Hello,

We run a robotics workshop at a technical college, and we lend machines to museums, clinics and public offices. They keep asking for a reception robot with a touchscreen on its chest. It should greet visitors, turn its head to them, offer a hand and lead them to the right room. We plan on 24 a year, and making one should cost us no more than 9,000 euros.

It works indoors at 10 to 30 °C, for eight hours on one charge. It must pass a 900 mm clear doorway, stand no taller than 1.7 m and weigh under 60 kg, so that two people can lift it. It should walk people along at 0.5 m/s or more and manage door ramps of 1 in 15. The head should turn 70 degrees to each side. The arms only gesture, but a leaflet of 100 g may lie on a hand half a metre from the shoulder.

Visitors will lean on it and pull at it. A push of 50 N at 1.3 m height must not tip it. A tug of 60 N at a hand, from any side, must not break an arm. No moving gap may trap a child's finger. A stop button must halt it within 0.2 m from full speed, even if the computer has crashed, and it must stand still on a ramp without power.

We stock mini-ITX computers and VESA 100 touch monitors, and want to use them; the screen should be 15 inches or larger. Our technicians have ordinary hand tools. Battery and electronics must come out without taking the body apart. It should look like one smooth figure, not a cabinet on wheels.

Regards,
the workshop manager

---

## What doorway, push and tug ask for

I take 53 kg as the design mass, or 520 N; 3.3 kg of it are ballast. The push asks for a wide foot and the doorway limits it. For the tug I use 70 N at a hand 570 mm from the shoulder, which is 40 N m. The ramp pulls with 520 × 0.067 = 35 N.

| Choice | Option | Result |
|---|---|---|
| Wheels' distance from the centre | 300 mm | tips at about 45 N: too little |
| | **350 mm** | tips at about 54 N; foot 810 mm wide |
| | 400 mm | foot about 897 mm wide: no room in the doorway |
| Drive | two driven wheels and castors | must turn before it can step aside |
| | **three omni wheels** | moves any way while facing the visitor |
| Skin | hand-laid laminate | hours of laying and painting for each body |
| | formed panels | seams all over the figure |
| | **rotationally moulded** | two hollow mouldings, one joint at the stem |
| Shoulder drive | bus servo, 1.2 N m lasting | the arm needs about 4.2 N m |
| | **gearmotor, belt, slip clutch** | 6 N m, and it gives way |

The tipping figures leave out the ballast, and take the mass centre as 32 mm off the middle, straight towards an edge: 490 × (175 − 32) / 1300 = 54 N.

With the arms down I estimate it 32 mm behind the middle and 510 mm up, as shoulders and head stand far back; raised arms bring it nearer to the middle. Towards a rear edge of the wheels' triangle half of the 32 mm counts, and a ramp adds 510 / 15 = 34 mm: 490 × (175 − 16 − 34) / 1300 = 47 N, too little. So four steel bars of 0.82 kg are welded to the two front spokes, on average 220 mm inside that edge: (490 × 125 + 32 × 220) / 1300 = 52.5 N. When the wheels stand on their inner rollers, the edge lies 5 mm nearer: (490 × 120 + 32 × 215) / 1300 = 50.5 N.

## A foot that stops by itself

Each 100 mm wheel has a 24 V, 60 W gearmotor with 2 N m lasting. Straight ahead two wheels pull, with 2 × 40 × 0.866 = 69 N against the ramp's 35 N. At 0.6 m/s these two turn at 0.6 × 0.866 / 0.314 = 1.65 revolutions a second, or 99 rpm; the motors give 115.

A spring-applied brake of 0.1 N m sits ahead of each 25:1 gear and gives 2.5 N m at the wheel. Two wheels hold with 87 N, so the robot stops in 0.6² / (2 × 1.64) = 0.11 m, or about 0.14 m with the brakes' delay. The stop button cuts the current to brakes and drives through relays, without the computer, and the springs then close the brakes.

Down a ramp the brakes give only (87 − 35) / 53 = 0.98 m/s², and 0.6 m/s would take 0.18 + 0.03 = 0.21 m. So a tilt sensor on the motion board, which doesn't need the computer either, caps the speed at 0.4 m/s down any slope over 1 in 30. That makes 0.08 + 0.02 = 0.10 m, or 0.12 m with the speed it gains before the brakes grip.

The motor doesn't carry the robot: a jaw coupling drives a 12 mm shaft in two 6001 bearings. The motor's bell is centred on the bearing housing, so weld errors don't reach the coupling.

## A skin that is free to move

Foot and torso are white HDPE, 5 mm thick, lapped and welded at the stem. At 24 a year I expect two moulds to cost less than hand work on every body, and the colour goes right through, so no paint is needed.

HDPE moves with warmth and creeps. I allow 0.6%, which is 6.7 mm at the neck, 1,120 mm above the rim. The skin therefore carries no joint. It slides on shoulder screws in slots with 7.15 mm each way at the neck, and the 90 mm shoulder collars turn in 106 mm holes.

Arms and head stand on a mast: a 60 × 60 aluminium profile with a bent steel cheek for each shoulder. The cheeks are 4 mm S355. I estimate 283 MPa at the 70 N tug, against a yield of 355.

## Arms that give way

For the shoulder I count 1.8 kg at 0.12 m, 0.4 kg at 0.385 m and the leaflet at 0.57 m: 2.1 + 1.5 + 0.6 = 4.2 N m. A 25 W gearmotor and a 2:1 belt give 6 N m. The large pulley slips at 8 N m, or 14 N at the hand. The belt then pulls with 8 / 0.0382 = 210 N, 16.5 mm from the gearhead's face. The gearhead is rated for 360 N at 12 mm, or 360 × 12 / 16.5 = 262 N there. That leaves 52 / 2 = 26 N of tension in the belt's slack side; whether the teeth hold with so little has to be worked out.

The elbow needs about 0.9 N m, and a bus servo gives 1.2. I keep a sideways tug off its own bearings: 70 × 325 = 22,750 N mm. So the forearm runs in two bearings 48.5 mm apart, which see 470 N each; the thinner one, on the servo's side, is rated for 730 N static. The servo floats and gives torque only.

In the crook the hard covers stop 25 mm short of the folded forearm, and a soft EPDM lip closes the gap.

## Head and neck

The pan shaft is hollow for the cables and turns 80 degrees each way, driven by a servo over a 1:1 belt. Tilt has its own servo: 1.4 kg at an arm taken as 70 mm needs 1.0 N m of its 1.2. The jaw is trimmed to an arc so that it nods clear of the chest. The neck holds it about 33 mm above the chest even when the head is turned and nods to its stops, and 26 mm once the skin has grown by 6.7. A neck 25 mm shorter would leave 8 mm, a finger trap that smaller nods alone wouldn't cure.

## Eight hours, and leads that come apart

The mean load is 85 W, so eight hours take 680 Wh of the pack's 25.2 × 35 = 882 Wh. The battery lies in the middle of the foot.

Base and mast are wired apart. A drawer connector joins them as the column drops onto its dowels. Power and data pass through the hollow shoulder and neck shafts with slack at each joint, and the hatch's leads hang in loops that let it come 250 mm away.

## Pieces at 24 sets a year

The cost aim keeps dedicated tools to moulds, bucks, simple jigs and small press moulds.

| Family | Material | Process, and what it asks |
|---|---|---|
| Foot, torso | HDPE | rotational moulding; even wall, openings routed |
| Head and arm covers | ABS | vacuum forming; halves that lift off their bucks |
| Chest shield, face window | acrylic | formed and trimmed; the shield passes infrared for the depth camera |
| Cores, face frame, neck sleeve | PETG | printed on a flat face |
| Chassis | steel S235 | laser-cut, sawn, welded |
| Cheeks | S355 | laser-cut, bent |
| Upper arm spars | 42CrMo4 | laser-cut, tempered |
| Forearm spars, elbow forks | 7075-T6 | laser-cut |
| Board tray, neck plate, yoke, head spar | 5052 | laser-cut, bent |
| Housings, hubs | 6061 | turned; both bearing seats in one bore |
| Wheel and shoulder shafts | C45 | turned |
| Elbow lips | EPDM | pressed |

Motors, servos, bearings, belts, wheels, sensors, screens, computer and battery are bought.

## Building and opening it

The chassis is welded and gets its wheels, then the floor pan. The welded skin is lowered over it. The mast, complete with shoulders, neck and boards, goes down through the chest opening and is bolted from below. Battery, arms, screen, head, shield and hatch follow.

Eight screws open the hatch to both boards. The battery leaves downward on a tray held by four M6 screws.

## Check against the brief

| Target | Verdict |
|---|---|
| 900 mm doorway | met: about 810 mm |
| Height 1.7 m | met: about 1,535 mm |
| Under 60 kg | to be tested: 53 kg by estimate with its ballast; to be weighed |
| Eight hours | met by calculation: 77% of the pack |
| 0.5 m/s | met on the level: 0.6 m/s, straight ahead only; missed down ramps, capped at 0.4 m/s: the cap must rise once the brakes are measured, or the workshop be asked |
| Ramp 1 in 15 | force met; to be tested: at a sharp crest the scanner heads clear by about 1 mm |
| Head 70° | met: 80° |
| Leaflet, half a metre | met: 570 mm; 4.2 of 6 N m at the shoulder, 0.9 of 1.2 at the elbow |
| Push of 50 N | to be tested: about 50.5 N on a ramp of 1 in 15, and more on the level; the mass centre is an estimate, to be checked by weighing under each wheel, level and tilted, with more ballast if it falls short |
| Tug of 60 N | missed at the elbow, the rest to be tested: between the elbow's end stops only the servo's torque limit protects it; a tug brings 60 × 0.325 = 19.5 N m and the servo stalls at 4.1, so a clutch must slip between 1.2 and 4.1 N m; its build, and room for it between servo and fork, have to be worked out |
| Fingers | missed at collars, neck and the chest's sides, to be tested at the elbows: the collars' 8 mm gaps need soft lips that follow the skin as it strays 7 mm either way and still let the collars turn; between jaw and neck a gap of about 18 mm closes to about 3 as the head nods, and needs a soft gaiter; the shape and drag of both have to be worked out by trial; the arms swing past the chest's edge with only about 4 mm between, so they must stand further out or the chest be narrower |
| Stop in 0.2 m | to be tested: about 0.14 m on the level, and 0.12 m down a ramp from the capped 0.4 m/s |
| Standing on a ramp without power | met: 87 N lengthways, 50 + 2 × 25 × 0.5 = 75 N sideways, against 39 N at 60 kg |
| 10 to 30 °C | met for the skin's growth with warmth: 20 K × 0.0002 = 0.4% of the 0.6% allowed for; whether creep stays within the rest is to be tested; cooling at 30 °C to be tested |
| VESA 100, mini-ITX, 15 inches | met as drawn: 17 inches; whether the stocked monitors match its 300 × 368 × 38 mm case has to be asked |
| Hand tools, body left whole | missed for battery and wheel drivers: the robot must be raised to drop the battery and, for the wheel drivers, the floor pan; a stand has to be worked out that can't tip, catches the tray and holds up the skin, as that rests on the pan; to be tested for the rest: the 160 mm power board must leave edgewise through the 158 mm hatch, and the computer through the chest once shield and screen are off |
| 9,000 euros | not shown: bought parts, hours and the moulds' share have to be costed before release; moulded skin, flat sheet and bought drives serve it |

The trade-offs I accept:
- A ramp of 1 in 12 with a sharp crest would touch the scanners, which stand low to see feet.
- The screen may sink by a millimetre or two over the years as the HDPE creeps.

Arms and head have no brakes, so forearms and head sink without power. That stays open: how hard they then press on a finger has to be measured, and springs added if it is too much.

The model that follows doesn't have the elbow's clutch, the collars' lips, the jaw's gaiter, the room between arms and chest or the stand yet. Next:
1. Before its release: close the finger traps and protect the elbow.
2. Before the first robot is put together: build what holds it up, as mast and battery are bolted from below.

design.py (build123d, millimetres) builds the pieces and their assembly, and ends with product, the parts list, where each made piece names the folder of its shop programs. Its other words: bodies: what moves as one, the first standing still; joins: how the copies of a body hold; joints: a tree, each at 0 in the pose drawn; couples: gears, screws, belts and cables; rolls: how it runs on the floor; cables: drawn only; order: each copy with the way it comes from, and how far; show: about six seconds of the product at work; along: threaded on before the wire is fixed; yearly: how many are made in a year; spec: the ratings, loads, sizes and flows of such a product; drives: what moves each axis; tools: tool points with their payload. Part 1 of 5:

FILE: design.py
"""A reception robot on three omni wheels. It faces -y; its left is +x."""
import math
from contextlib import contextmanager
from functools import cache

from build123d import *


def sin(a):
    return math.sin(math.radians(a))


def cos(a):
    return math.cos(math.radians(a))


def tan(a):
    return math.tan(math.radians(a))


LEFT, RIGHT = SIDES = (1, -1)
SPOKES = (-30, 90, 210)
CLEAR = {2: 2.4, 2.5: 2.9, 3: 3.4, 4: 4.5, 5: 5.5, 6: 6.6, 8: 9}  # ISO 273, medium
FAR_CLEAR, FAR_PRINTED = 3.6, 3.8  # for M3 screws 200 apart: ISO 273 coarse, and with 0.2 for what a printed hole closes
CLINCH = {3: (4.2, 6.3, 1.5), 4: (5.4, 7.9, 2), 5: (6.4, 8.7, 2)}  # clinch nuts: hole, body, height
LEAD_IN, GLUE, BEARING_PRESS, BUSH_PRESS, PIN_PRESS, TAP_RUN_OUT = 0.5, 0.1, 0.01, 0.04, 0.02, 0.7
PILOT = 2.4  # for 2.9 mm tapping screws in printed pieces

# ---- Pose and ranges
ARM_POSE = {LEFT: (61, 27), RIGHT: (11, 30)}  # shoulder, elbow
PAN_POSE = -17
SHOULDER_RANGE, ELBOW_RANGE, PAN_RANGE, TILT_RANGE, OVERRUN, TILT_OVERRUN = (-30, 90), (0, 100), (-80, 80), (-20, 20), 3, 1.5

# ---- Body: foot, stem and torso in one flowing skin
RIM_Z, RIM_ROUND = 20, 8
BODY_WALL = 5
# Foot: height, radius of a lobe's tip, radius of its nose, taper of its flanks, radius of the valley, middle in y
FOOT_ROWS = [(28, 451, 110, 1.5, 158, 0), (65, 447, 105, 2, 153, 0), (102, 435, 93, 4, 146, 1), (134, 409, 74, 7, 137, 3), (158, 361, 56, 11, 128, 6),
             (177, 298, 48, 16, 120, 10), (195, 226, 50, 21, 113, 15), (218, 162, 59, 26, 106, 19), (252, 117, 76, 29, 99, 23), (292, 98, 89, 30, 93, 25)]
STEM_Z, STEM_R, STEM_Y = 335, 91, 26
JOINT_Z, LAP_D, LAP, CLOSED_END = 330, 177.5, 12, 14  # foot and torso are lapped and hot-gas welded all round here; the weld's groove and its bead, dressed flush, are left out
# Torso: height, and how far it has swelled from the stem toward the rim of the chest
FLARE_ROWS = [(STEM_Z, 0), (400, 0.055), (480, 0.215), (570, 0.44), (660, 0.66), (760, 0.83), (880, 0.95), (1000, 1), (1120, 1), (1250, 0.94)]
SCREEN_Y, SCREEN_Z, LEAN = -85, 952, 23.5
BEND_AT, BEND_R, TOP_SLOPE, CROWN = 180, 140, 12.5, 6
# Rim of the chest: half width, distance up the slope from the middle of the screen
RIM_ROWS = [(0, -257), (62, -254), (120, -241), (162, -211), (183, -155), (193, -60), (197, 40), (196, 140), (191, 230), (180, 315), (162, 385), (130, 440), (72, 474), (0, 483)]
RIM_STEPS = 24
DECK, DECK_ROUND = 13, 9  # the shell's flange under the shield
CHEST_OPENING = [(157, -192), (157, 290), (145, 365), (116, 420), (60, 456)]
CAMERA_NOTCH = [(54, -229.5), (54, -175)]  # in its lower edge, for the depth camera
CHEST_DRAW = (LEAN + 90 - TOP_SLOPE) / 2  # halfway between the screen's normal and the shoulders'
BACK_Y, BACK_Z, BACK_LEAN = 240, 960, 3.5  # the flat on the back
NOSE_U, PAN_NOSE, PAN_VALLEY, FLOOR_LAP, FLOOR_SCREW_IN = 341, 98, 148, 17, 9  # floor pan, the flange that rests on it, and its screws from the pan's edge
# The shell takes up no water, and its lap is routed to height from rim and deck. It may stray from the frame by 0.6% with warmth and creep:
# it slides under shoulder screws in slots, and keeps 7 clear of the collars and 33 of the chin
COLLAR_D, SHOULDER_HOLE, SHOULDER_HOLE_X, SHOULDER_HOLE_Z = 90, 106, 155, 1123
STRAY, SLIDE_D, SLIDE_SLOT, SLIDE_HEAD, PAN_SLIDE, TIE_SLIDE = 0.006, 8, 8.3, (14, 3), (3.2, 4.5), (8, 7)  # the screws: length of shoulder and of thread

# ---- Chest shield and screen
SHIELD_WALL, SHIELD_ROLL, SHIELD_DROP, SHIELD_INSET, TRIM_R = 3, 18, 9, 2, 8
SCREEN_WINDOW = (272, 340)
MONITOR, MONITOR_GAP, PANE_ROOM, VESA = (300, 368, 38), 5.7, 1.5, 100  # VESA 100
BRACKET_T, BRACKET_W, BRACKET_SPAN, BRACKET_FOOT, BRACKET_SCREW = 2, 36, 154, 24, 169
GASKET_T, GASKET_W = 4, 6  # soft foam, squeezed by a third with 30 N
MAGNET, MAGNET_SPOTS = (10, 5), [(side * x, s) for side in SIDES for x, s in ((166, 0), (166, 120), (84, -214))]  # six pairs of 25 N
# The shield is a fixed guard: it slides on along the shoulders, four hooks through the shell's flange and two lugs under it, and is screwed from the back
HOOK, HOOK_FOOT, HOOK_SLOT, HOOK_SPOTS = (9, 8, 21), (26, 4), (11, 16), [(side * 166, s) for side in SIDES for s in (-80, 165)]  # width, thickness, depth
LUG_X, LUG_W, LUG_POST, LUG_TOE, LUG_DRAW = 44, 16, (80, 108), (-31, -19), 0.4  # along the shoulders; below their face; how far its screw draws it home
LUG_SCREW_Y, LUG_SEAT, SPOT_FACE = 247, -8.2, (9, 3.2)  # up the back; the insert's face and the spot face, from the back's flat
SPEAKER_X, SPEAKER_S, GRILLE_R, GRILLE_PITCH, GRILLE_HOLE = 92, 345, 27, 7.5, 3
SPEAKER_RING, SPEAKER_PCD = (78, 58, 9), 69
MIC_S, MIC_HOLE, MIC_PITCH = -238, 4, 36
SONAR_HEAD, SONAR_BODY, FRONT_SONARS = (10, 3), (14, 8), [(side * 135, -200) for side in SIDES]
# The depth camera looks ahead and down through the shield, whose black passes infrared
DEPTH_CAMERA, DEPTH_PITCH, DEPTH_THREAD, DEPTH_DIP, DEPTH_BACK = (90, 25, 25), 45, 5, 10, 9
CAMERA_BRACKET_W, CAMERA_CORNER, CAMERA_FOOT = 60, -227, 19
NECK_HOLE = 62
NAPE_FROM, NAPE_GAP = 14, 0.5  # behind the neck the shield is slotted, so that it slides off with the head in place; a cover fills the slot
NAPE_SCREWS, NAPE_CLEAR, NAPE_FLOOR = [(side * 18, 120) for side in SIDES], 3.6, 8  # across and along the shoulders; ISO 273 coarse; the cover's thickness under their sunk heads

# ---- Rear hatch
HATCH_OPENING, HATCH_T, HATCH_LAP = [(26, -213), (55, -176), (72, -108), (79, 0), (74, 98), (66, 134)], 4, 16
HATCH_SCREWS = [(side * x, y) for side in SIDES for x, y in ((20, -221), (72, -140), (86.5, 0), (78, 118))]
REAR_SONARS = [(side * 40, -150) for side in SIDES]
PANEL_HOLE = 22.3  # IEC 60947-5-1, 22 mm
PANEL_PARTS = {"Stop button": (0, 88), "Main switch": (-28, -88), "Charge socket": (28, -88), "Brake release button": (0, -126)}
FAN, FAN_PITCH, GUARD_WIRE = (80, 25), 71.5, 1.6
TIE_X, TIE_DOWN, TIE_TRAVEL, BUFFER = 28, 30, 14, (16, 3)

# ---- Chassis and wheel drives; u runs out along a spoke
WHEEL_U, WHEEL_D, WHEEL_W, ROLLERS = 350, 100, 38, 9
AXLE_Z = WHEEL_D / 2
TUBE, TUBE_WALL, TUBE_R, TUBE_Z, SPOKE_FROM, SPOKE_TO = 30, 2, 3, 122, 70, 312
PLATE_T, HUB_PLATE, LOWER_HUB_NOSE = 6, (100, 35, 60), 46
BALLAST, BALLAST_U = (130, 20, 40), 215  # flat bars on both sides of the front spokes, against tipping backward on a ramp
PAN_T, BATTERY_TRAY_T = 3, 2
PAN_Z = RIM_Z - PAN_T
EDGE_BREAK = 0.3  # on both faces of the floor pan
MOTOR_U, BELL_D, BELL_FLOOR, SPIGOT_D, KEY_HOLE = 241, 60, 4, 44, 6  # the bell centres the motor on the wheel housing's spigot
WHEEL_MOTOR = dict(d=42, length=132, pilot=25, pcd=35, shaft=20)
MOTOR_BELL = dict(outside=[(BELL_D, 0, SPOKE_TO - MOTOR_U)], bore=[(WHEEL_MOTOR["pilot"] + 0.03, 0, BELL_FLOOR), (SPIGOT_D, BELL_FLOOR, SPOKE_TO - MOTOR_U)])
PAD_OUTLINE, PAN_POST = [(214, 33), (272, 50), (298, 50)], (286, 40)
COUPLING_U, COUPLING, COUPLING_HUB = 250, (30, 35), 11
AXLE_U, WHEEL_BEARING, WHEEL_PCD, BELL_THREAD = 289, (12, 28, 8), 52, 12  # 6001
WHEEL_HOUSING = dict(outside=[(SPIGOT_D - 0.04, -2, 29), (BELL_D, 29, 34)], bore=[(24, -2, 0), (28 - BEARING_PRESS, 0, 34)], grooves=[(29.4, 30, 31.3)])  # DIN 472 groove
WHEEL_SHAFT = dict(outside=[(12, -15, 8), (15, 8, 22), (12, 22, 79)])
WHEEL_SPACER = dict(outside=[(17, 0, 12)], bore=[(12.1, 0, 12)])
AXLE_WASHER = (15, 2)  # DIN 7349
KEY, KEY_AT, SHORT_KEY, SHORT_KEY_AT, KEYWAY_DEPTH = (4, 25), 56, 10, -9, 2.5  # DIN 6885
DRIVER, DRIVER_PITCH, DRIVER_U, VENT_U = (60, 32, 16), 52, 232, 190
BELL_WINDOW = 48  # in the floor pan; the coupling's screws are reached through it
POST_U, POST_V, POST_D = 114, 31, 12
BATTERY, BATTERY_Y, BATTERY_ROOM = (160, 200, 95), 5, 1
CAGE = [size + BATTERY_ROOM for size in BATTERY]  # inside the tray's lips and the straps, which never press on the pack
BATTERY_PAD, BATTERY_PAD_Y = (70, 40, 6), -22  # EPDM sponge under the hub plate; squeezed by a third, it holds the pack on its tray
STRAP_T, STRAP_W, STRAP_X, STRAP_FOOT, STRAP_SCREW = 2, 24, 55, 22, 15
SENSOR_R, SENSOR_TURNS, SENSOR_PITCH = 70, (-60, 0, 60), 20  # three drop sensors round each nose: one leads the wheel by 61 straight ahead, by 44 at the least
# Six scanners stand on the floor pan, one behind each nose and one in each valley; their heads reach through it and look out under the rim
SCANNER_U, SCANNER_R, SCANNER_HEAD, SCANNER_WINDOW = 390, 116, (12, 10), (1.3, 2.4)  # diameter and length; above the head's end, and height
# Base and mast are wired apart, and a drawer connector behind the column joins them as the column drops onto its dowels
DRAWER, DRAWER_Y, DRAWER_PITCH, DRAWER_FLANGE, DRAWER_NOSE, DRAWER_TAIL = (48, 26, 34), 86, 60, 70, (40, 18, 11), 14
PLUG_BRACKET_T, PLUG_BRACKET_W, PLUG_BRACKET_LEG, PLUG_BRACKET_BOLT = 3, 72, 40, 30

# ---- Mast
PROFILE, SLOT_PITCH, COLUMN_Y, COLUMN_Z, COLUMN_TOP = 60, 30, 30, TUBE_Z + TUBE + PLATE_T, 895  # 60 x 60, slot 8
SLOT_HALF = [(4.1, 0), (4.1, 2.5), (8, 2.5), (8, 5.5), (4.5, 9)]  # across, depth
COLUMN_VOID = [(27.5, 4.5), (23.5, 4.5), (19, 9), (9, 9), (9, 19), (4.5, 23.5), (4.5, 27.5)]
PORT_D, PORT_THREAD = 6.8, 24
FOOT_DOWEL, FOOT_DOWEL_X, CHEEK_DOWEL, CHEEK_DOWEL_Z = (8, 20), 23.2, (6, 10), 815  # the column stands over two dowels; each cheek hangs on one
FRAME_T, CHEEK_BOLTS, CHEEK_BOTTOM, CHEEK_FLANGE, CHEEK_TAP_X, CHEEK_TAP_Y = 4, (780, 850), 760, 26, 43.5, (-21, 19)
CHEEK_BOSS, CHEEK_RELIEF = 35, (25, 30, 12)  # the flange's relief ends in a round window behind the shoulder housing: height, width, radius
TRAY_T, STANDOFF = 2, 10
COMPUTER_Z, COMPUTER_TRAY, COMPUTER_BOLTS = 740, (190, -100, 150), (100, 138)  # bolted above the computer, in reach of the chest's opening
ITX, ITX_HOLES = 170, [(-78.65, 74.84), (78.83, 51.98), (-78.65, -80.1), (78.83, -80.1)]  # mini-ITX, holes C, F, H and J
# Both boards face the hatch: the tray steps back to carry the motion board behind the cheeks
BOARD_TRAY_Z, BOARD_TRAY, BOARD_BOLTS, BOARD_T, BOARD_EDGE = 828, (230, -130, 66), (-50, 40), 1.6, 5
RISER_AT, RISER, RISER_W, TRAY_TOP = 76, 82, 144, 174
POWER_BOARD, POWER_MIDDLE, POWER_HOLES = (160, 160), (0, 12), [(-74, -62), (74, -62), (-22, 3), (6, 28), (-72, 36), (-40, 87), (20, 87)]
MOTION_BOARD, MOTION_AT = (140, 90), (0, 127)
DRIVER_AT, AMPLIFIER_AT, RESERVE_H = (98, 10), (98, -92), 36  # the reserve battery lies across from the amplifier

# ---- Shoulders; z runs outward along the axis from the cheek's outer face
SHOULDER, CANT = (241, 113, 1116), 6  # where the axis meets the arm's spar
CHEEK_IN = 183  # from the spar to the cheek's outer face
SHOULDER_BEARING, SHOULDER_PCD = (20, 37, 9), 64  # 6904
SHOULDER_HOUSING = dict(outside=[(46, -4, 0), (74, 0, 5), (54, 5, 46)], bore=[(37 - BEARING_PRESS, -4, 43), (32, 43, 46)], grooves=[(39, -2.1, -0.5)])
SHOULDER_SHAFT = dict(outside=[(20, -45, 43), (24, 43, 47), (54, 47, 54), (40, 54, 80)], bore=[(13, -45, 52), (30, 52, 80)], thread=(20, 1, -45, -34.5))
SHOULDER_SPACER = dict(outside=[(25, 0, 25.5)], bore=[(20.2, 0, 25.5)])
SHAFT_FLATS, FLATS_TO, SOCKET_FLAT, SOCKET_FLAT_FROM, SOCKET_SCREWS = 17, -10.5, 18.5, 55, (61, 72)
STOP_R, STOP_PIN, STOP_SLOT, STOP_TURNS = 22.5, 4, (5, 3.5), (0, 180)  # two pins bear 40 N m
ENCODER_RING, READ_HEAD_R, READ_HEAD_PITCH = (40, 10.5), 28, 20
CLUTCH_D, CLUTCH_PLATE_T, LINING_T, SPRING_H, NUT = 50, 3, 2, 1.85, (32, 6)  # 8 N m at 710 N
BELT_PITCH, BELT_W, PULLEY_W, PITCH_LINE, GROOVE_D, GROOVE_DEPTH = 5, 9, 11, 0.57, 3.2, 2.1  # HTD 5M
MOTOR_TEETH, CLUTCH_TEETH, SHOULDER_CENTRES, MOTOR_TURN = 24, 48, 77.6, 30  # 340 mm belt, which pulls with 210 N when the clutch slips
SHOULDER_MOTOR = dict(d=42, length=100, pilot=25, pcd=35, shaft=25)
MOTOR_SLIDE, SLIDE_SCREWS, BELT_TAKE_UP = (60, 52, 3), (48, 40), 5  # its screws are worked from outside, with the belt on
ARM_HUB = dict(outside=[(29.95, -131, -9), (50, -9, -2), (20, -2, 1.5)], bore=[(13, -131, 1.5)])  # from the spar
HUB_PCD = 40

# ---- Arms; x runs down the link, y to its back, z outward from the upper arm's spar
ELBOW = (244, -15)
# Covers: rows of (x, front, back, y of the crown, inner depth, outer depth); the dome at each end; fullness; how fast the first dome falls, inner and outer
UPPER_ARM = dict(rows=[(0, -54, 54, 0, 42, 54), (55, -55, 55, 0, 36, 63), (120, -52, 52, 0, 30, 63), (185, -48, 48, 0, 26, 58), (255, -45, 45, 0, 23, 52)], ends=(54, 30), full=2.4, fall=(0.5, 1.4))
FOREARM = dict(rows=[(-28, -28, 42, 3, 18, 50.5), (4, -30, 55, 4, 21, 57.5), (58, -35, 56, 9, 21, 55.5), (125, -34, 53, 9, 19, 46), (185, -29, 48, 9, 18, 33), (240, -24, 43, 9, 17, 20), (295, -20, 38, 9, 16, 14)], ends=(21, 30), full=2.3, fall=(1, 1))
COVER_WALL, SEAM, TIP_FLAT = 2.2, 0.2, 2
MOUTH = ((200, -46), (249, 46))  # the slanted elbow seam
# In the crook the covers stop 25 short of the folded forearm, and a soft lip carries their skin on to the seam
LIP_FROM, LIP_TO, LIP_WALL, LIP_TAB = 177, -12, 3.4, 6  # x at the front, y on the seam
ROOT_SLOT = (-10, 3.5)  # the spar passes the forearm's root here
UPPER_POSTS, FORE_POSTS, SCREW_WELL = ((75, 0, 18), (163, 0, 15)), ((78, 9, 20), (278, 9, 11)), 6.5  # x, middle, half spacing
CORE_POST, CORE_RIB, CORE_WEB, COLLAR_WALL, COLLAR_L = 11, 3, 2, 2.7, 74
SPAR_T, FORE_SPAR_T, FORE_SPAR_Z = 4, 3, -9
UPPER_SPAR = [(-30, -30), (170, -24), (196, 5), (222, 5), (229.5, -5), (229.5, -29.5), (281, -29.5), (281, -5.5), (289, -5.1), (286, 3), (278, 17), (250, 24), (220, 31), (170, 31),
              (-30, 30)]  # the ear at its end stops the elbow's block just past straight
CABLE_SLOT, CABLE_SLOT_W = [(168, 4), (188, 17), (222, 18), (234, 11.5)], 5
FORE_SPAR = [(-14, -14), (45, -16), (85, -19), (286, -8), (286, 26), (85, 37), (45, 16), (-14, 14)]
# A spur of the forearm's spar meets a screw's head on the upper spar just past the range, 470 N for 50 N at the hand
FOLD_STOP, FOLD_OVERRUN, SPUR = (26, 23), 1.5, (38, 5, 11)  # from the elbow; length, and width at tip and root
FORK_T, FORK_W, BLOCK_X, BLOCK, BLOCK_PITCH, BLOCK_THREAD = 3, 22, 55, (30, 15), 18, 11
SERVO, SERVO_NOSE, SERVO_HOLES, HORN_D, HORN_Z, HORN_PCD = (46.5, 28.5, 34), 11.25, [(x, y) for x in (-8, 32) for y in (-11, 11)], 20.5, 36, 16  # Dynamixel X case
PIVOT_BEARING, PIVOT_FLANGE, PIVOT_SPACER = (6, 19, 6), (22, 1.5), (9.5, 6.2, 2.5)  # F626
# Over the horn the elbow runs in a bearing of its own, which a bridge on a post ties to the spar. Only the F626 holds it endwise: the hub slides
# in its bearing, and the servo, which gives only torque, hangs on its horn and floats on four shoulder screws
HORN_BEARING, BRIDGE_T, BRIDGE_R = (20, 27, 4), 4, 16.5  # 6704
HORN_HUB, HORN_HUB_HOLE = dict(outside=[(19.97, 0, 5), (10, 5, 7.5)], bore=[(6, 0, 7.5)]), 2.2
END_FLOAT, FLOAT_HOLE, FLOAT_SCREW, FLOAT_HEAD = 0.5, 4.2, (4, 5, 4), (6, 2)  # the screw: diameter and length of its shoulder, length of thread
ELBOW_POST, ELBOW_POST_AT, ELBOW_POST_PITCH = (25, 12), (9.5, 21), 14
PIVOT_SEAT = round(PIVOT_BEARING[1] - BEARING_PRESS, 2)

# ---- Neck; z runs up from the top of the neck plate
NECK_Y, NECK_Z, TILT_Z = 188, 1170, 1315  # high enough to keep fingers safe between jaw and chest
NECK_BEARING, NECK_PCD = (25, 37, 7), 61  # 6805
NECK_HOUSING = dict(outside=[(46, -42, -9), (70, -9, -4), (48, -4, 0)], bore=[(37 - BEARING_PRESS, -42, -4), (32, -4, 0)], grooves=[(39, -39.6, -38)])
NECK_SHAFT = dict(outside=[(25, -43, 15.5), (48, 15.5, 19.5), (36, 19.5, 108)], bore=[(16, -43, 108)], collars=[(23.9, -39.3, -38)])  # DIN 471 groove
NECK_SPACER = dict(outside=[(28.5, 0, 20)], bore=[(25.2, 0, 20)])
PAN_TEETH, PAN_CENTRES, PAN_BELT_Z, PAN_STOP_R, PAN_PIN, PAN_SLOT = 32, 80, 4.5, 20, 3, (4, 3)  # 320 mm belt
PAN_FLANGE, PAN_PLAY = (2, 1.5, 0.9), 1.2  # one flange on each pulley: rise, lower, upper; the housing slides to tension the belt
YOKE_T, YOKE_W, YOKE_BASE, YOKE_PCD, SLEEVE_SCREW = 3, 28, 40, 26, 23
PIVOT_BOSS = (PIVOT_SPACER[0] + BUSH_PRESS, PIVOT_SPACER[2] + SPAR_T)  # gives the tilt pivot a steel thread in the soft spar
TILT_STOP, TONGUE = (30, 24), (30, 42)  # a tongue of the yoke stands between two bolts of the head's spar, 340 N for 70 N on the brow; its straight part
SLEEVE = [(26, -75), (26, -14), (28, -7), (33, -1.5)]  # radius, z from the yoke's underside
SLEEVE_WALL, SLEEVE_WEB = 2, 8

# ---- Head; x runs up from the tilt axis, z forward from the parting of its shells
HEAD = dict(rows=[(-25, -73, 73, 0, 66, 48), (2, -91, 91, 0, 83, 68), (42, -107, 107, 0, 93, 86), (85, -115, 115, 0, 96, 95), (130, -117, 117, 0, 95, 97)], ends=(27, 90), full=2.5, fall=(1, 1), sunk=7)  # sunk: gives draft at the seam
HEAD_PARTING, CHIN, JAW_R = -2, -41.5, 165  # the jaw is trimmed to an arc, so that it nods clear of neck and shield
NAPE = (47, 23)  # half width and height of the arch behind the neck
FACE_ROWS = [(0, -32), (36, -29), (63, -13), (77, 24), (84, 90), (84, 146), (71, 169), (40, 177), (0, 179)]  # half width, height
WINDOW_GAP, WINDOW_WALL, WINDOW_FROM = 0.2, 2, 44
CARRIER_Z, CARRIER_T, HEAD_WEB, CARRIER_EARS, HEAD_POSTS = 30, 6, 9, ((60, 0, 90), (150, 0, 90)), ((35, 0, 52), (150, 0, 52))
FACE_FRAME, FACE_FRAME_T = [(48, 83), (155, 83), (178, 68), (196, 22)], 7.4  # its inner edge
DISPLAY, DISPLAY_X, DISPLAY_Z, DISPLAY_HOLES, CAMERA_X, CAMERA_PITCH = (176, 100), 76, 55, (168, 76), 173, 28  # 7 inch panel
HEAD_SPAR_SCREWS = [(x, y) for x in (58, 98) for y in (-2, -22)]


# ================================================================ Smooth skins
def slopes(points, steps=None):
    """Tangents of the smooth curve through points: an open one with the given steps between them, or a closed one with even steps."""
    n, out = len(points), []
    for values in zip(*points):
        d = [0.0] * n
        for _ in range(22):
            for k in range(n):
                if steps:
                    near = [(i, 1 / steps[min(i, k)]) for i in (k - 1, k + 1) if 0 <= i < n]
                    d[k] = sum(w * (3 * w * (values[i] - values[k]) * (i - k) - d[i]) for i, w in near) / (2 * sum(w for _, w in near))
                else:
                    d[k] = (3 * (values[(k + 1) % n] - values[k - 1]) - d[k - 1] - d[(k + 1) % n]) / 4
        out.append(d)
    return list(zip(*out))


def curve(rows):
    """The smooth function through rows of (x, value)."""
    steps = [b[0] - a[0] for a, b in zip(rows, rows[1:])]
    rates = [d for _, d in slopes(rows, steps)]

    def value(x):
        k = max(min(sum(r[0] <= x for r in rows) - 1, len(steps) - 1), 0)
        t, h = (x - rows[k][0]) / steps[k], steps[k]
        return (1 - t) ** 2 * ((1 + 2 * t) * rows[k][1] + t * h * rates[k]) + t * t * ((3 - 2 * t) * rows[k + 1][1] + (t - 1) * h * rates[k + 1])
    return value


def spaced(fine, count, measure=math.dist):
    """count + 1 points at even steps along a fine line."""
    run = [0]
    for a, b in zip(fine, fine[1:]):
        run.append(run[-1] + measure(a, b))
    spots = [(min(sum(r <= s for r in run), len(run) - 1), s) for s in (run[-1] * k / count for k in range(count + 1))]
    return [tuple(u + (v - u) * (s - run[i - 1]) / (run[i] - run[i - 1]) for u, v in zip(fine[i - 1], fine[i])) for i, s in spots]


def both_halves(side):
    """A closed outline from its half, which starts and ends on x = 0."""
    return [(0, side[0][1]), *side[1:-1], (0, side[-1][1]), *[(-x, y) for x, y in side[-2:0:-1]]]


def meridians(rings):
    """For each place round the rings, the control points of the smooth line that runs through all of them."""
    steps = [sum(map(math.dist, a, b)) / len(a) for a, b in zip(rings, rings[1:])]
    lines = []
    for nodes in zip(*rings):
        p, d = [Vector(v) for v in nodes], [Vector(v) for v in slopes(nodes, steps)]
        lines.append([p[0]] + [v for k, h in enumerate(steps) for v in (p[k] + d[k] * h / 3, p[k + 1] - d[k + 1] * h / 3, p[k + 1])])
    return lines


def rounding(a, corner, b):
    """The control points that carry a meridian from a round a corner to b."""
    return [a + (corner - a) * 0.6, b + (corner - b) * 0.6, b]


def around(lines, row):
    return [Vector(v) for v in slopes([tuple(line[row]) for line in lines])]


def inset(lines, wall):
    """The meridians of the surface that lies one wall further in."""
    last, out = len(lines[0]) - 1, [list(line) for line in lines]
    for row in range(0, last + 1, 3):
        for line, new, across in zip(lines, out, around(lines, row)):
            new[row] = line[row] - across.cross(line[min(row + 1, last)] - line[max(row - 1, 0)]).normalized() * wall
    for line, new in zip(lines, out):
        for row in range(0, last, 3):
            a, b = new[row] - line[row], new[row + 3] - line[row + 3]
            mitre = (a + b) / (1 + a.dot(b) / wall ** 2) if wall else a
            new[row + 1], new[row + 2], _ = (p + shift for p, shift in zip(line[row + 1:], rounding(a, mitre, b)))
    return out


def net(lines):
    """The control points of the surface through the meridians, ring by ring."""
    n, rings = len(lines), []
    for row in range(len(lines[0])):
        d = around(lines, row)
        rings.append([v for j in range(n) for v in (lines[j][row], lines[j][row] + d[j] / 3, lines[(j + 1) % n][row] - d[(j + 1) % n] / 3)] + [lines[0][row]])
    return rings


def patches(rings):
    return [Face.make_bezier_surface([r[j:j + 4] for r in rings[i:i + 4]]) for i in range(0, len(rings) - 1, 3) for j in range(0, len(rings[0]) - 1, 3)]


def flat_cap(ring):
    return Face(Wire([Edge.make_bezier(*ring[j:j + 4]) for j in range(0, len(ring) - 1, 3)]))


def sewn(faces):
    solid = Solid(Shell(faces))
    return solid if solid.volume > 0 else Solid(solid.wrapped.Reversed())


def beyond(plane, reach=400):
    """What lies near a plane's origin on the side to which its normal points."""
    return Solid.make_box(2 * reach, 2 * reach, reach, plane.shift_origin(plane.from_local_coords((-reach, -reach))))


# ---- The chest: flat round the screen, then bent back over the shoulders, which fall away to both sides
def chest_turn(s):
    return min(max(math.degrees((s - BEND_AT) / BEND_R), 0), 90 - LEAN - TOP_SLOPE)


def crown(s):
    t = min(max(s / BEND_AT - 1, 0), 1)
    return CROWN * t * t * (3 - 2 * t) / BEND_AT ** 2


def chest(x, s, lift=0):
    """A point of the chest: x across, s up the slope from the middle of the screen, lift above the shield's face."""
    turn, r = chest_turn(s), BEND_R + lift - crown(s) * x * x
    a, rest = LEAN + turn, s - BEND_AT - math.radians(turn) * BEND_R
    return Vector(x, SCREEN_Y + BEND_AT * sin(LEAN) + BEND_R * cos(LEAN) - r * cos(a) + rest * sin(a), SCREEN_Z + BEND_AT * cos(LEAN) - BEND_R * sin(LEAN) + r * sin(a) + rest * cos(a))


def chest_plane(rise, origin):
    """A plane whose normal points forward, and upward by rise."""
    return Plane(origin, x_dir=(1, 0, 0), z_dir=(0, -cos(rise), sin(rise)))


SCREEN_PLANE, TOP_PLANE, DRAW_PLANE = chest_plane(LEAN, chest(0, 0)), chest_plane(90 - TOP_SLOPE, chest(0, SPEAKER_S)), chest_plane(CHEST_DRAW, chest(0, BEND_AT))
BACK_PLANE = Plane((0, BACK_Y, BACK_Z), x_dir=(-1, 0, 0), z_dir=(0, cos(BACK_LEAN), -sin(BACK_LEAN)))


def chest_cap(ring, flat=False):
    """Spans a ring that lies on the chest from side to side, with the chest's crown; flat: with one plane face round the screen."""
    def rise(point):
        s = SCREEN_PLANE.to_local_coords(point).Y
        for _ in range(12):
            s += (point - chest(0, s)).dot(chest(0, s + 0.5) - chest(0, s - 0.5))
        return (chest(0, s, 1) - chest(0, s)) * (crown(s) * point.X ** 2 * 4 / 3)
    rows = [[a, a + (b - a) / 3 + rise(a), b + (a - b) / 3 + rise(a), b] for a, b in zip(ring[:len(ring) // 2 + 1], ring[::-1])]
    if not flat:
        return patches(rows)
    k = (sum(SCREEN_PLANE.to_local_coords(row[0]).Y < BEND_AT for row in rows) - 1) // 3 * 3
    return [flat_cap(ring[:k + 1] + rows[k][1:3] + ring[-k - 1:]), *patches(rows[k:])]


def levelled(ring, lift):
    """The ring with all that lies beside the screen in one true plane."""
    return [p - SCREEN_PLANE.z_dir * (q.Z - lift) if (q := SCREEN_PLANE.to_local_coords(p)).Y < BEND_AT else p for p in ring]


def under_chest(lift):
    """All that lies under the chest's middle line, drawn straight across."""
    end = BEND_AT + math.radians(90 - LEAN - TOP_SLOPE) * BEND_R
    p = [chest(0, s, lift) - Vector(260, 0, 0) for s in (-380, BEND_AT, (BEND_AT + end) / 2, end, 620)]
    p += [Vector(-260, y, STEM_Z) for y in (p[4].Y, p[0].Y)]
    edges = [Edge.make_three_point_arc(*p[1:4]), *(Edge.make_line(p[k], p[(k + 1) % 7]) for k in (3, 4, 5, 6, 0))]
    return Solid.extrude(Face(Wire(edges)), (520, 0, 0))


@cache
def rim(inward=0):
    """The rim of the chest as (x, s), from the bottom up the left side and down the right."""
    loop = Edge.make_spline(both_halves(RIM_ROWS), periodic=True)
    closer_in_the_bend = lambda a, b: math.hypot(b[0] - a[0], (b[1] - a[1]) * (0.6 if a[1] < BEND_AT - 40 else 1.15))
    ring = both_halves(spaced([tuple(loop @ (k / 400))[:2] for k in range(201)], RIM_STEPS, closer_in_the_bend))
    return [(x - inward * ds / math.hypot(dx, ds), s + inward * dx / math.hypot(dx, ds)) for (x, s), (dx, ds) in zip(ring, slopes(ring))]


def foot_ring(z, tip, nose, taper, valley, middle):
    """A level ring of the foot, from the front valley round by the left."""
    fine = [(tip - nose + nose * cos(a), nose * sin(a)) for a in ((90 - taper) * k / 30 for k in range(30))]
    a, d = Vector(tip - nose + nose * sin(taper), nose * cos(taper)), Vector(valley * cos(60), valley * sin(60))
    flank = Edge.make_bezier(a, a + Vector(-cos(taper), sin(taper)) * (d - a).length * 0.4, d + Vector(sin(60), -cos(60)) * (d - a).length * 0.27, d)
    half = spaced(fine + [tuple(flank @ (k / 40))[:2] for k in range(41)], RIM_STEPS // 3)
    lobe = [(u, -v) for u, v in half[:0:-1]] + half[:-1]
    return [(u * cos(turn) - v * sin(turn), middle + u * sin(turn) + v * cos(turn), z) for turn in SPOKES for u, v in lobe]


@cache
def body_lines():
    flare, lowest = curve(FLARE_ROWS), chest(*RIM_ROWS[0]).Z
    torso = [[] for _ in range(10)]
    for j, (x, s) in enumerate(rim()):
        top, stem = chest(x, s, -DECK), Vector(STEM_R * sin(180 * j / RIM_STEPS), STEM_Y - STEM_R * cos(180 * j / RIM_STEPS))
        for ring, t in zip(torso, (0, 0.08, 0.17, 0.27, 0.38, 0.5, 0.63, 0.76, 0.88, 1)):
            z = STEM_Z + (top.Z - DECK_ROUND / sin(LEAN + chest_turn(s)) - STEM_Z) * t ** ((1 + top.Z / lowest) / 2)
            ring.append((*tuple(stem + (top - stem) * flare(z) / flare(top.Z))[:2], z))
    lines = meridians([foot_ring(*row) for row in FOOT_ROWS] + torso)
    for line, across, corner, flange in zip(lines, around(lines, 0), rim(), rim(DECK_ROUND)):
        floor = Vector(line[0].X, line[0].Y, RIM_Z)
        line[:0] = rounding(line[0], floor, floor + Vector(-across.Y, across.X).normalized() * RIM_ROUND)[::-1]
        line += rounding(line[-1], chest(*corner, -DECK), chest(*flange, -DECK))
    return lines


@cache
def body_form(wall=0):
    """The outside of foot, stem and torso as one solid, or the room that lies one wall further in."""
    rings = net(inset(body_lines(), wall))
    rings[-1] = levelled(rings[-1], -DECK - wall)
    return sewn([flat_cap(rings[0]), *patches(rings), *chest_cap(rings[-1], flat=True)]).cut(beyond(BACK_PLANE.offset(-wall))).solid()


@cache
def shield_form(wall=0):
    """The shield's face with its rolled edge, which runs on past the trim line; or its back."""
    lines = []
    for skirt, edge, corner, flat in zip(*(rim(SHIELD_INSET + SHIELD_ROLL * t) for t in (-1, 0, 0.55, 1))):
        a, b = chest(*skirt, -SHIELD_DROP * (1 + 1 / 0.55)), chest(*edge, -SHIELD_DROP)
        lines.append([a, a + (b - a) / 3, b + (a - b) / 3, b, *rounding(b, chest(*corner), chest(*flat))])
    rings = net(inset(lines, wall))
    rings[-1] = levelled(rings[-1], -wall)
    return sewn([*chest_cap(rings[0]), *patches(rings), *chest_cap(rings[-1], flat=True)])


# ---- Covers of arms and head
@cache
def pod_lines(rows, ends, full, fall, sunk):
    """The meridians of a rounded body along X whose widest line lies sunk below Z = 0. rows: (x, y from, y to, y of the crown, height)."""
    def dome(row, next_row, depth, fall):
        middle, reach = (row[1] + row[2]) / 2, depth / abs(next_row[0] - row[0])
        for angle in (24, 47, 68, 86):
            t, f = sin(angle) ** 0.93, cos(angle) ** 0.93
            ahead = [v - (n - v) * reach * t * 0.7 for v, n in zip(row, next_row)]
            yield row[0] + math.copysign(depth * t, row[0] - next_row[0]), *(middle + (v - middle) * f for v in ahead[1:4]), math.hypot(ahead[4] * max(f ** fall, 0.08), TIP_FLAT)

    rings = []
    for x, low, high, mid, top in [*dome(rows[0], rows[1], ends[0], fall)][::-1] + [*rows, *dome(rows[-1], rows[-2], ends[1], 1)]:
        back, front = ([(x, mid + (edge - mid) * cos(a) ** (2 / full), (top + sunk) * sin(a) ** (2 / full) - sunk) for a in (0, 20, 45, 70)] for edge in (high, low))
        arch = [*back, (x, mid, top), *front[::-1]]
        rings.append(arch + [(x, y, -z - 2 * sunk) for x, y, z in arch[-2:0:-1]])
    return meridians(rings)


@cache
def pod(sizes, wall=0):
    lines = inset(pod_lines(*sizes), wall)
    for k in (0, -1):
        for line in lines:
            line[k] = Vector(lines[0][k].X, line[k].Y, line[k].Z)
    rings = net(lines)
    return sewn([flat_cap(rings[0]), *patches(rings), flat_cap(rings[-1])])


def half(form, inner, hand=1):
    """The sizes of one half of a cover (of the head, the inner is the front); hand -1 mirrors them."""
    rows = tuple((x, *sorted((hand * low, hand * high)), hand * mid, depths[not inner]) for x, low, high, mid, *depths in form["rows"])
    return rows, form["ends"], form["full"], form["fall"][not inner], form.get("sunk", 0)


# ================================================================ Sketches, bends and turned sections
def rounded(points, radius):
    """A polygon with rounded corners; radius is one for all, or one for each."""
    radii = radius if isinstance(radius, list) else [radius] * len(points)
    with BuildSketch() as sketch:
        Polygon(*points, align=None)
        for point, r in zip(points, radii):
            if r:
                fillet(sketch.vertices().sort_by_distance(point)[0], r)
    face = sketch.face()
    return face if face.normal_at().Z > 0 else -face


def mirrored(side):
    """A polygon from its half on +x."""
    return [*side, *[(-x, y) for x, y in side[::-1]]]


def three_lobed(reach, nose, valley):
    """Three parallel-sided lobes with round noses at reach, joined by arcs that come within valley of the middle."""
    blend = (valley - nose / sin(60)) / (1 / sin(60) - 1)
    start, edges = (nose + blend) * tan(30), []
    for turn in SPOKES:
        p = [Vector(u, v).rotate(Axis.Z, turn) for u, v in ((start, -nose), (reach, -nose), (reach + nose, 0), (reach, nose), (start, nose), (valley * cos(60), valley * sin(60)))]
        edges += [Edge.make_line(*p[:2]), Edge.make_three_point_arc(*p[1:4]), Edge.make_line(*p[3:5]), Edge.make_three_point_arc(*p[4:], p[0].rotate(Axis.Z, 120))]
    return Face(Wire(edges))


def bolt_circle(pcd, count=4, start=45):
    return [(pcd / 2 * cos(start + 360 * k / count), pcd / 2 * sin(start + 360 * k / count)) for k in range(count)]


def corners(width, height, at=(0, 0)):
    return [(at[0] + a * width / 2, at[1] + b * height / 2) for a in SIDES for b in SIDES]


def on_spokes(*points):
    return [(u * cos(turn) - v * sin(turn), u * sin(turn) + v * cos(turn)) for turn in SPOKES for u, v in points]


def bend_radius(t):
    return t if t < 3 else 1.25 * t


def k_factor(t):
    return 0.38 if t < 3 else 0.43


def allowance(t, angle):
    """The flat length of a bend."""
    return math.radians(abs(angle)) * (bend_radius(t) + k_factor(t) * t)


def setback(t, angle=90):
    """From a bend's outer corner back to the middle of its allowance."""
    return (bend_radius(t) + t) * tan(abs(angle) / 2) - allowance(t, angle) / 2


def unfolded(t, *legs, angle=90):
    """The flat distance of a point that lies legs away, each measured to the outer corners of bends."""
    return sum(legs) - 2 * setback(t, angle) * (len(legs) - 1)


def folded(flat, t, bends):
    """A blank of thickness t, bent at each (x, y, direction of the flange, angle, width), outermost first."""
    part = Solid.extrude(flat, (0, 0, t))
    for x, y, toward, angle, width in bends:
        a = allowance(t, angle)
        frame = Pos(x, y) * Rot(0, 0, toward) * Pos(-a / 2, 0)
        local = part.moved(frame.inverse())
        past = lambda start: Solid.make_box(900, width + 1, 900, Plane((start, -(width + 1) / 2, -450)))
        axis = Axis((0, 0, t + bend_radius(t)), (0, -1, 0)) if angle > 0 else Axis((0, 0, -bend_radius(t)), (0, 1, 0))
        knee = Solid.revolve(Face(Wire.make_polygon([(0, side * width / 2, z) for side, z in ((-1, 0), (1, 0), (1, t), (-1, t))])), abs(angle), axis)
        flange = (local & past(a)).moved(Pos(-a, 0, 0)).rotate(axis, abs(angle))
        part = local.cut(past(0)).fuse(knee, flange).solid().transform_shape(Matrix(frame.wrapped.Transformation()))
    return part


def contour(steps, sense=1):
    """(radius, z) along steps of (diameter, from, to), with a lead-in on each edge that stands out; sense -1 for a bore."""
    points = []
    for k, (d, start, end) in enumerate(steps):
        for z, way, other in ((start, 1, k - 1), (end, -1, k + 1)):
            stands_out = not 0 <= other < len(steps) or (d - steps[other][0]) * sense > 4 * LEAD_IN
            points += [(d / 2 - sense * LEAD_IN, z), (d / 2, z + way * LEAD_IN)][::way] if stands_out else [(d / 2, z)]
    return points


def section(outside, bore=None, grooves=(), collars=(), thread=None):
    """Half the section of a turned piece, in the XZ plane; grooves lie in its bore, collars' grooves outside."""
    inner = contour(bore, -1) if bore else [(0, outside[0][1]), (0, outside[-1][2])]
    with BuildSketch(Plane.XZ) as sketch:
        Polygon(*contour(outside), *inner[::-1], align=None)
        for d, start, end in grooves:
            with Locations((0, start)):
                Rectangle(d / 2, end - start, align=Align.MIN, mode=Mode.SUBTRACT)
        for d, start, end in collars:
            with Locations((d / 2, start)):
                Rectangle(d, end - start, align=Align.MIN, mode=Mode.SUBTRACT)
    return sketch.sketch.face()


def pulley_d(teeth):
    return round(teeth * BELT_PITCH / math.pi - 2 * PITCH_LINE, 1)


def toothed(teeth):
    """The outline of an HTD pulley; its grooves are plain round-bottomed slots"""
    with BuildSketch() as sketch:
        Circle(pulley_d(teeth) / 2)
        with PolarLocations(pulley_d(teeth) / 2 - GROOVE_DEPTH + GROOVE_D, teeth):
            SlotOverall(2 * GROOVE_D, GROOVE_D, mode=Mode.SUBTRACT)
    return sketch.face()


def arc_slot(radius, width, sweep):
    with BuildSketch() as sketch:
        SlotArc(Edge.make_circle(radius, start_angle=-sweep / 2, end_angle=sweep / 2), width)
    return sketch.face()


def sweep_of(limits):
    return limits[1] - limits[0] + 2 * OVERRUN


def rod(start, way, d, length):
    return Solid.make_cylinder(d / 2, length, Plane(start, z_dir=way))


def block(x, y, z):
    """A box between (from, to) on each axis."""
    return Solid.make_box(x[1] - x[0], y[1] - y[0], z[1] - z[0], Plane((x[0], y[0], z[0])))


UP = (Align.CENTER, Align.CENTER, Align.MIN)
DOWN = (Align.CENTER, Align.CENTER, Align.MAX)
OVER = Rot(180, 0, 0)


# ================================================================ Body, shield and hatch
SHELL_SCREWS = on_spokes(*[(NOSE_U + (PAN_NOSE - FLOOR_SCREW_IN) * cos(70), side * (PAN_NOSE - FLOOR_SCREW_IN) * sin(70)) for side in SIDES],
                         ((PAN_VALLEY - FLOOR_SCREW_IN) * cos(60), (PAN_VALLEY - FLOOR_SCREW_IN) * sin(60)))
SCREEN_SCREWS = corners(2 * BRACKET_SCREW, VESA)
TIE_CORNER = (NECK_Z - BACK_Z) / cos(BACK_LEAN) - (BODY_WALL + BUFFER[1]) * tan(BACK_LEAN)  # up the back, to the neck plate's top
TIE_SCREWS = [(side * TIE_X, TIE_CORNER - TIE_DOWN) for side in SIDES]
MIC_SCREWS = [(side * MIC_PITCH / 2, MIC_S) for side in SIDES]
LUG_SCREWS = [(side * LUG_X, LUG_SCREW_Y) for side in SIDES]
FLOOR_PLANE, DECK_PLANE, NAPE_PLANE = Plane((0, 0, RIM_Z), x_dir=(-1, 0, 0), z_dir=(0, 0, -1)), SCREEN_PLANE.offset(-DECK), TOP_PLANE.offset(-DECK)
FLOOR_HOLES = {"inserts": (6, SHELL_SCREWS)}
DECK_HOLES = {"inserts": (5, SCREEN_SCREWS), "microphone": (6, [(0, MIC_S)]), "small inserts": (4, MAGNET_SPOTS + MIC_SCREWS)}
BACK_HOLES = {"inserts": (5, HATCH_SCREWS)}
NAPE_HOLES = {"small inserts": (4, NAPE_SCREWS)}
SONAR_HOLE = SONAR_HEAD[0] + 2 * GLUE


def floor_opening():
    return three_lobed(NOSE_U, PAN_NOSE - FLOOR_LAP, PAN_VALLEY - FLOOR_LAP)


def chest_opening():
    radii = [12, 200, 150, 100, 100]
    return rounded([tuple(DRAW_PLANE.to_local_coords(chest(x, s, -DECK)))[:2] for x, s in mirrored(CHEST_OPENING)], radii + radii[::-1])


def camera_notch():
    return rounded(mirrored(CAMERA_NOTCH), 10.5)


def hatch_opening():
    radii = [12, 60, 150, 250, 150, 12]
    return rounded(mirrored(HATCH_OPENING), radii + radii[::-1])


def tie_slots():
    with BuildSketch() as slots:
        with Locations(TIE_SCREWS):
            SlotCenterToCenter(TIE_TRAVEL, SLIDE_SLOT, rotation=90)
    return slots.faces()


def hook_slots():
    with BuildSketch() as slots:
        with Locations(HOOK_SPOTS):
            RectangleRounded(*HOOK_SLOT, 2.1)
    return slots.faces()


def drilled(plane, holes):
    return [rod(plane.from_local_coords((*spot, 1)), -plane.z_dir, d, BODY_WALL + 2) for d, spots in holes.values() for spot in spots]


def body_between(low, high, wall=0):
    return body_form(wall) & block((-500, 500), (-500, 500), (low + wall, high - wall))


def foot_form(wall=0):
    """As moulded, with a closed end that is cut off."""
    return body_between(-BODY_WALL, JOINT_Z + LAP + CLOSED_END, wall)


def torso_form(wall=0):
    return body_between(JOINT_Z - CLOSED_END, 1500, wall)


def make_foot_shell():
    with BuildPart() as shell:
        add(foot_form())
        add(foot_form(BODY_WALL), mode=Mode.SUBTRACT)
        with BuildSketch(Plane.XZ.offset(-STEM_Y)):
            Polygon((0, JOINT_Z + LAP), (LAP_D / 2, JOINT_Z + LAP), (LAP_D / 2, JOINT_Z), (LAP_D, JOINT_Z), (LAP_D, 400), (0, 400), align=None)
        revolve(axis=Axis((0, STEM_Y, 0), (0, 0, 1)), mode=Mode.SUBTRACT)
        extrude(Pos(0, 0, RIM_Z - 1) * floor_opening(), BODY_WALL + 2, (0, 0, 1), mode=Mode.SUBTRACT)
        add(drilled(FLOOR_PLANE, FLOOR_HOLES), mode=Mode.SUBTRACT)
    return shell.part

def make_torso_shell():
    openings = [Solid.extrude(DRAW_PLANE.offset(50) * chest_opening(), DRAW_PLANE.z_dir * -320).cut(under_chest(-DECK - 3 * BODY_WALL)),
                *[Solid.extrude(DECK_PLANE.offset(1) * face, DECK_PLANE.z_dir * (-BODY_WALL - 2)) for face in (camera_notch(), *hook_slots())],
                *[rod(BACK_PLANE.from_local_coords(spot), -BACK_PLANE.z_dir, d, depth) for spot in LUG_SCREWS for d, depth in (SPOT_FACE, (CLEAR[4], 2 * BODY_WALL))],
                *[Solid.extrude(BACK_PLANE.offset(1) * face, BACK_PLANE.z_dir * (-BODY_WALL - 2)) for face in (hatch_opening(), *tie_slots())],
                *[rod((side * SHOULDER_HOLE_X, SHOULDER[1], SHOULDER_HOLE_Z), (side, 0, 0), SHOULDER_HOLE, 50) for side in SIDES]]
    with BuildPart() as shell:
        add(torso_form())
        add(torso_form(BODY_WALL), mode=Mode.SUBTRACT)
        with Locations((0, STEM_Y, JOINT_Z)):
            Cylinder(LAP_D, 2 * CLOSED_END, align=DOWN, mode=Mode.SUBTRACT)
            Cylinder(LAP_D / 2 + GLUE, LAP + GLUE, align=UP, mode=Mode.SUBTRACT)
        add(openings + drilled(DECK_PLANE, DECK_HOLES) + drilled(BACK_PLANE, BACK_HOLES) + drilled(NAPE_PLANE, NAPE_HOLES), mode=Mode.SUBTRACT)
    return shell.part


GRILLE = [(GRILLE_PITCH * (i + j % 2 / 2), GRILLE_PITCH * sin(60) * j) for j in range(-5, 6) for i in range(-5, 6) if math.hypot(i + j % 2 / 2, sin(60) * j) * GRILLE_PITCH <= GRILLE_R]
NECK_ON_TOP = (0, (NECK_Y - TOP_PLANE.origin.Y) / cos(TOP_SLOPE))


@cache
def shield_scrap(top):
    """What is trimmed off round the shield's lower or upper part, square to that part."""
    plane, ring = TOP_PLANE if top else SCREEN_PLANE, rim(SHIELD_INSET + LEAD_IN * top)
    bend = next(j for j, (x, s) in enumerate(ring) if s > BEND_AT + BEND_R / 2)
    side = [tuple(plane.to_local_coords(chest(x, s, -SHIELD_DROP)))[:2] for x, s in (ring[bend - 1:RIM_STEPS + 1][::-1] if top else ring[:bend + 1])]
    trim, way = Edge.make_spline([(-u, v) for u, v in side[:0:-1]] + side), -1 if top else 1
    run_out = Edge.make_tangent_arc(trim @ 1, trim % 1, trim @ 1 + ((trim % 1).rotate(Axis.Z, -90 * way) + trim % 1) * TRIM_R)
    x, y, _ = run_out @ 1
    frame = [(x, y), (x + 50, y), (x + 50, side[0][1] - way * 70)]
    frame += [(-u, v) for u, v in frame[::-1]]
    return Face(Wire([trim, run_out, *(Edge.make_line(a, b) for a, b in zip(frame, frame[1:])), run_out.mirror(Plane.YZ)]))


def make_chest_shield():
    """Lies as it is formed: z along the draw."""
    into = DRAW_PLANE.location.inverse()
    scrap = [Solid.extrude(plane.offset(5) * shield_scrap(top), plane.z_dir * -110) for plane, top in ((SCREEN_PLANE, False), (TOP_PLANE, True))]
    with BuildPart() as shield:
        add(shield_form().moved(into))
        add(shield_form(SHIELD_WALL).moved(into), mode=Mode.SUBTRACT)
        for piece in scrap:
            add(piece.moved(into), mode=Mode.SUBTRACT)
        with BuildSketch(Plane(into * SCREEN_PLANE.location)):
            RectangleRounded(*SCREEN_WINDOW, 5.5)
            with Locations((0, MIC_S)):
                Circle(MIC_HOLE / 2)
            with Locations(FRONT_SONARS):
                Circle(SONAR_HOLE / 2)
        extrude(amount=2 * SHIELD_WALL, both=True, mode=Mode.SUBTRACT)
        with BuildSketch(Plane(into * TOP_PLANE.location)):
            with Locations((0, NECK_ON_TOP[1] + NECK_HOLE)):
                SlotCenterToCenter(2 * NECK_HOLE, NECK_HOLE, rotation=90)
            with Locations([(side * SPEAKER_X + x, y) for side in SIDES for x, y in GRILLE]):
                Circle(GRILLE_HOLE / 2)
        extrude(amount=2 * DECK, both=True, mode=Mode.SUBTRACT)
    return shield.part


def make_nape_cover():
    """Screwed onto the shell's flange, flush with the shield."""
    reach, end = NECK_HOLE / 2 - NAPE_GAP, RIM_ROWS[-1][1] - SPEAKER_S - SHIELD_INSET - 1
    with BuildPart() as cover:
        add(block((-reach, reach), (NECK_ON_TOP[1] + NAPE_FROM, end), (-DECK, 1)))
        add(shield_form().moved(TOP_PLANE.location.inverse()), mode=Mode.INTERSECT)
        with Locations(NECK_ON_TOP):
            Hole(NECK_HOLE / 2, 2 * DECK)
        with Locations(NAPE_SCREWS):
            CounterBoreHole(NAPE_CLEAR / 2, SCREW_WELL / 2, DECK - NAPE_FLOOR, 2 * DECK)
    return cover.part


def make_shield_hook():
    """Lies on its side: x runs up the chest from its slot, y out of it from the shield's back. Its finger points the way that the shield slides."""
    (width, thick, depth), (length, base), slide = HOOK, HOOK_FOOT, 90 - LEAN - TOP_SLOPE
    middle = DECK + BODY_WALL / 2 - SHIELD_WALL - GLUE
    edge = lambda side, down: ((down - middle) / tan(slide) + side * thick / 2 / sin(slide), -down)
    start = edge(0, base)[0] - length / 2
    with BuildPart() as hook:
        with BuildSketch():
            add(rounded([(start, 0), (start, -base), edge(-1, base), edge(-1, depth), edge(1, depth), edge(1, base), (start + length, -base), (start + length, 0)], [0, 1, 2, 2, 1, 1, 1, 0]))
        extrude(amount=width)
    return hook.part


def shield_lug(side):
    """Bonded under the shield; its toe reaches under the shell's flange to the back wall, and holds an insert."""
    into, across = TOP_PLANE.location.inverse(), (side * LUG_X - LUG_W / 2, side * LUG_X + LUG_W / 2)
    seat = into * BACK_PLANE.location * Pos(-side * LUG_X, LUG_SCREW_Y, LUG_SEAT)
    with BuildPart() as lug:
        add(block(across, (LUG_POST[0], LUG_POST[1] + 3 * DECK), LUG_TOE))
        add(body_form(BODY_WALL + LUG_DRAW).moved(into), mode=Mode.INTERSECT)
        add(block(across, LUG_POST, (LUG_TOE[0], 0)) & shield_form(SHIELD_WALL + GLUE).moved(into))
        with Locations(seat * Pos(0, 0, -5)):
            Cylinder(5 / 2, 2 * BODY_WALL, align=UP, mode=Mode.SUBTRACT)
            Cylinder(CLEAR[4] / 2, 3, align=DOWN, mode=Mode.SUBTRACT)
    return lug.part


def make_left_shield_lug():
    return shield_lug(LEFT)


def make_right_shield_lug():
    return shield_lug(RIGHT)


def gasket_blank():
    with BuildSketch() as flat:
        RectangleRounded(*(v + 2 + 2 * GASKET_W for v in SCREEN_WINDOW), 8)
        RectangleRounded(*(v + 2 for v in SCREEN_WINDOW), 5, mode=Mode.SUBTRACT)
    return flat.face(), GASKET_T, []


def screen_bracket_blank():
    t, leg = BRACKET_T, MONITOR_GAP + MONITOR[2] + 2 * BRACKET_T - DECK
    with BuildSketch() as flat:
        RectangleRounded(2 * unfolded(t, BRACKET_SPAN, leg, BRACKET_FOOT + t), BRACKET_W, 4)
        with Locations([(side * x, 0) for side in SIDES for x in (VESA / 2, unfolded(t, BRACKET_SPAN, leg, BRACKET_SCREW - BRACKET_SPAN + t))]):
            SlotOverall(CLEAR[4] + 3, CLEAR[4], rotation=90, mode=Mode.SUBTRACT)
    return flat.face(), t, [(side * (x - setback(t)), 0, 90 - 90 * side, angle, BRACKET_W) for x, angle in ((unfolded(t, BRACKET_SPAN, leg), -90), (BRACKET_SPAN, 90)) for side in SIDES]


CAMERA_BEND = 90 - LEAN - DEPTH_DIP
DEPTH_SCREWS = [(side * DEPTH_PITCH / 2, DEPTH_CAMERA[1] / 2) for side in SIDES]  # from the camera's front


def camera_bracket_blank():
    """y runs up the chest from the bend's outer corner."""
    t, on_leg = BRACKET_T, lambda d: unfolded(BRACKET_T, 0, DEPTH_BACK + d, angle=CAMERA_BEND)
    with BuildSketch() as flat:
        add(rounded(mirrored([(CAMERA_BRACKET_W / 2, -CAMERA_FOOT), (CAMERA_BRACKET_W / 2, on_leg(DEPTH_CAMERA[1]))]), 4))
        with Locations([(x, s - CAMERA_CORNER) for x, s in MIC_SCREWS] + [(x, on_leg(d)) for x, d in DEPTH_SCREWS]):
            Circle(CLEAR[3] / 2, mode=Mode.SUBTRACT)
        with Locations((0, MIC_S - CAMERA_CORNER)):
            Circle(DECK_HOLES["microphone"][0] / 2, mode=Mode.SUBTRACT)
    return flat.face(), t, [(0, -setback(t, CAMERA_BEND), 90, -CAMERA_BEND, CAMERA_BRACKET_W)]


def hatch_blank():
    with BuildSketch() as flat:
        add(hatch_opening())
        offset(amount=HATCH_LAP)
        with Locations(REAR_SONARS):
            Circle(SONAR_HOLE / 2, mode=Mode.SUBTRACT)
        with Locations(HATCH_SCREWS + corners(FAN_PITCH, FAN_PITCH)):
            Circle(CLEAR[4] / 2, mode=Mode.SUBTRACT)
        with Locations(*PANEL_PARTS.values()):
            Circle(PANEL_HOLE / 2, mode=Mode.SUBTRACT)
        for y in range(-32, 33, 8):
            with Locations((0, y)):
                SlotOverall(round(2 * math.sqrt((FAN[0] / 2 - 2) ** 2 - y * y)), 4, mode=Mode.SUBTRACT)
    return flat.face(), HATCH_T, []


def sheet(blank):
    with BuildPart() as part:
        add(folded(*blank))
    return part.part


def make_screen_gasket():
    return sheet(gasket_blank())


def make_screen_bracket():
    return sheet(screen_bracket_blank())


def make_camera_bracket():
    return sheet(camera_bracket_blank())


def make_rear_hatch():
    return sheet(hatch_blank())


def make_speaker_ring():
    with BuildPart() as ring:
        with BuildSketch():
            Circle(SPEAKER_RING[0] / 2)
            Circle(SPEAKER_RING[1] / 2, mode=Mode.SUBTRACT)
        extrude(amount=SPEAKER_RING[2])
        with Locations([(*p, SPEAKER_RING[2]) for p in bolt_circle(SPEAKER_PCD)]):
            Hole(PILOT / 2, SPEAKER_RING[2] - 0.9)
    return ring.part


# ================================================================ Chassis
COLUMN_BOLTS = corners(SLOT_PITCH, SLOT_PITCH, (0, COLUMN_Y))
FOOT_DOWELS = [(side * FOOT_DOWEL_X, COLUMN_Y) for side in SIDES]
LEFT_POST = Vector(POST_U, POST_V).rotate(Axis.Z, SPOKES[0])
POSTS = [(side * x, y) for side in SIDES for x, y in ((LEFT_POST.X, LEFT_POST.Y), (POST_V, POST_U))]  # beside the motors' tails; they carry the battery's tray
PAN_POSTS = [(PAN_POST[0], side * PAN_POST[1]) for side in SIDES]
STRAP_SCREWS = corners(2 * STRAP_X, CAGE[1] + 2 * STRAP_SCREW, (0, BATTERY_Y))
DROP_SENSORS = [Rot(0, 0, turn) * Pos(NOSE_U, 0) * Rot(0, 0, more) * Pos(SENSOR_R, 0) for turn in SPOKES for more in SENSOR_TURNS]
SENSOR_SCREWS = [Pos(0, side * SENSOR_PITCH / 2) for side in SIDES]
SCANNERS = [Rot(0, 0, turn + more) * Pos(reach, 0) for turn in SPOKES for more, reach in ((0, SCANNER_U), (60, SCANNER_R))]
DRAWER_SCREWS = [(side * DRAWER_PITCH / 2, 0) for side in SIDES]


def make_spoke():
    with BuildPart() as spoke:
        with BuildSketch(Plane.YZ.offset(SPOKE_FROM)):
            RectangleRounded(TUBE, TUBE, TUBE_R)
            RectangleRounded(TUBE - 2 * TUBE_WALL, TUBE - 2 * TUBE_WALL, TUBE_R - TUBE_WALL, mode=Mode.SUBTRACT)
        extrude(amount=SPOKE_TO - SPOKE_FROM)
    return spoke.part
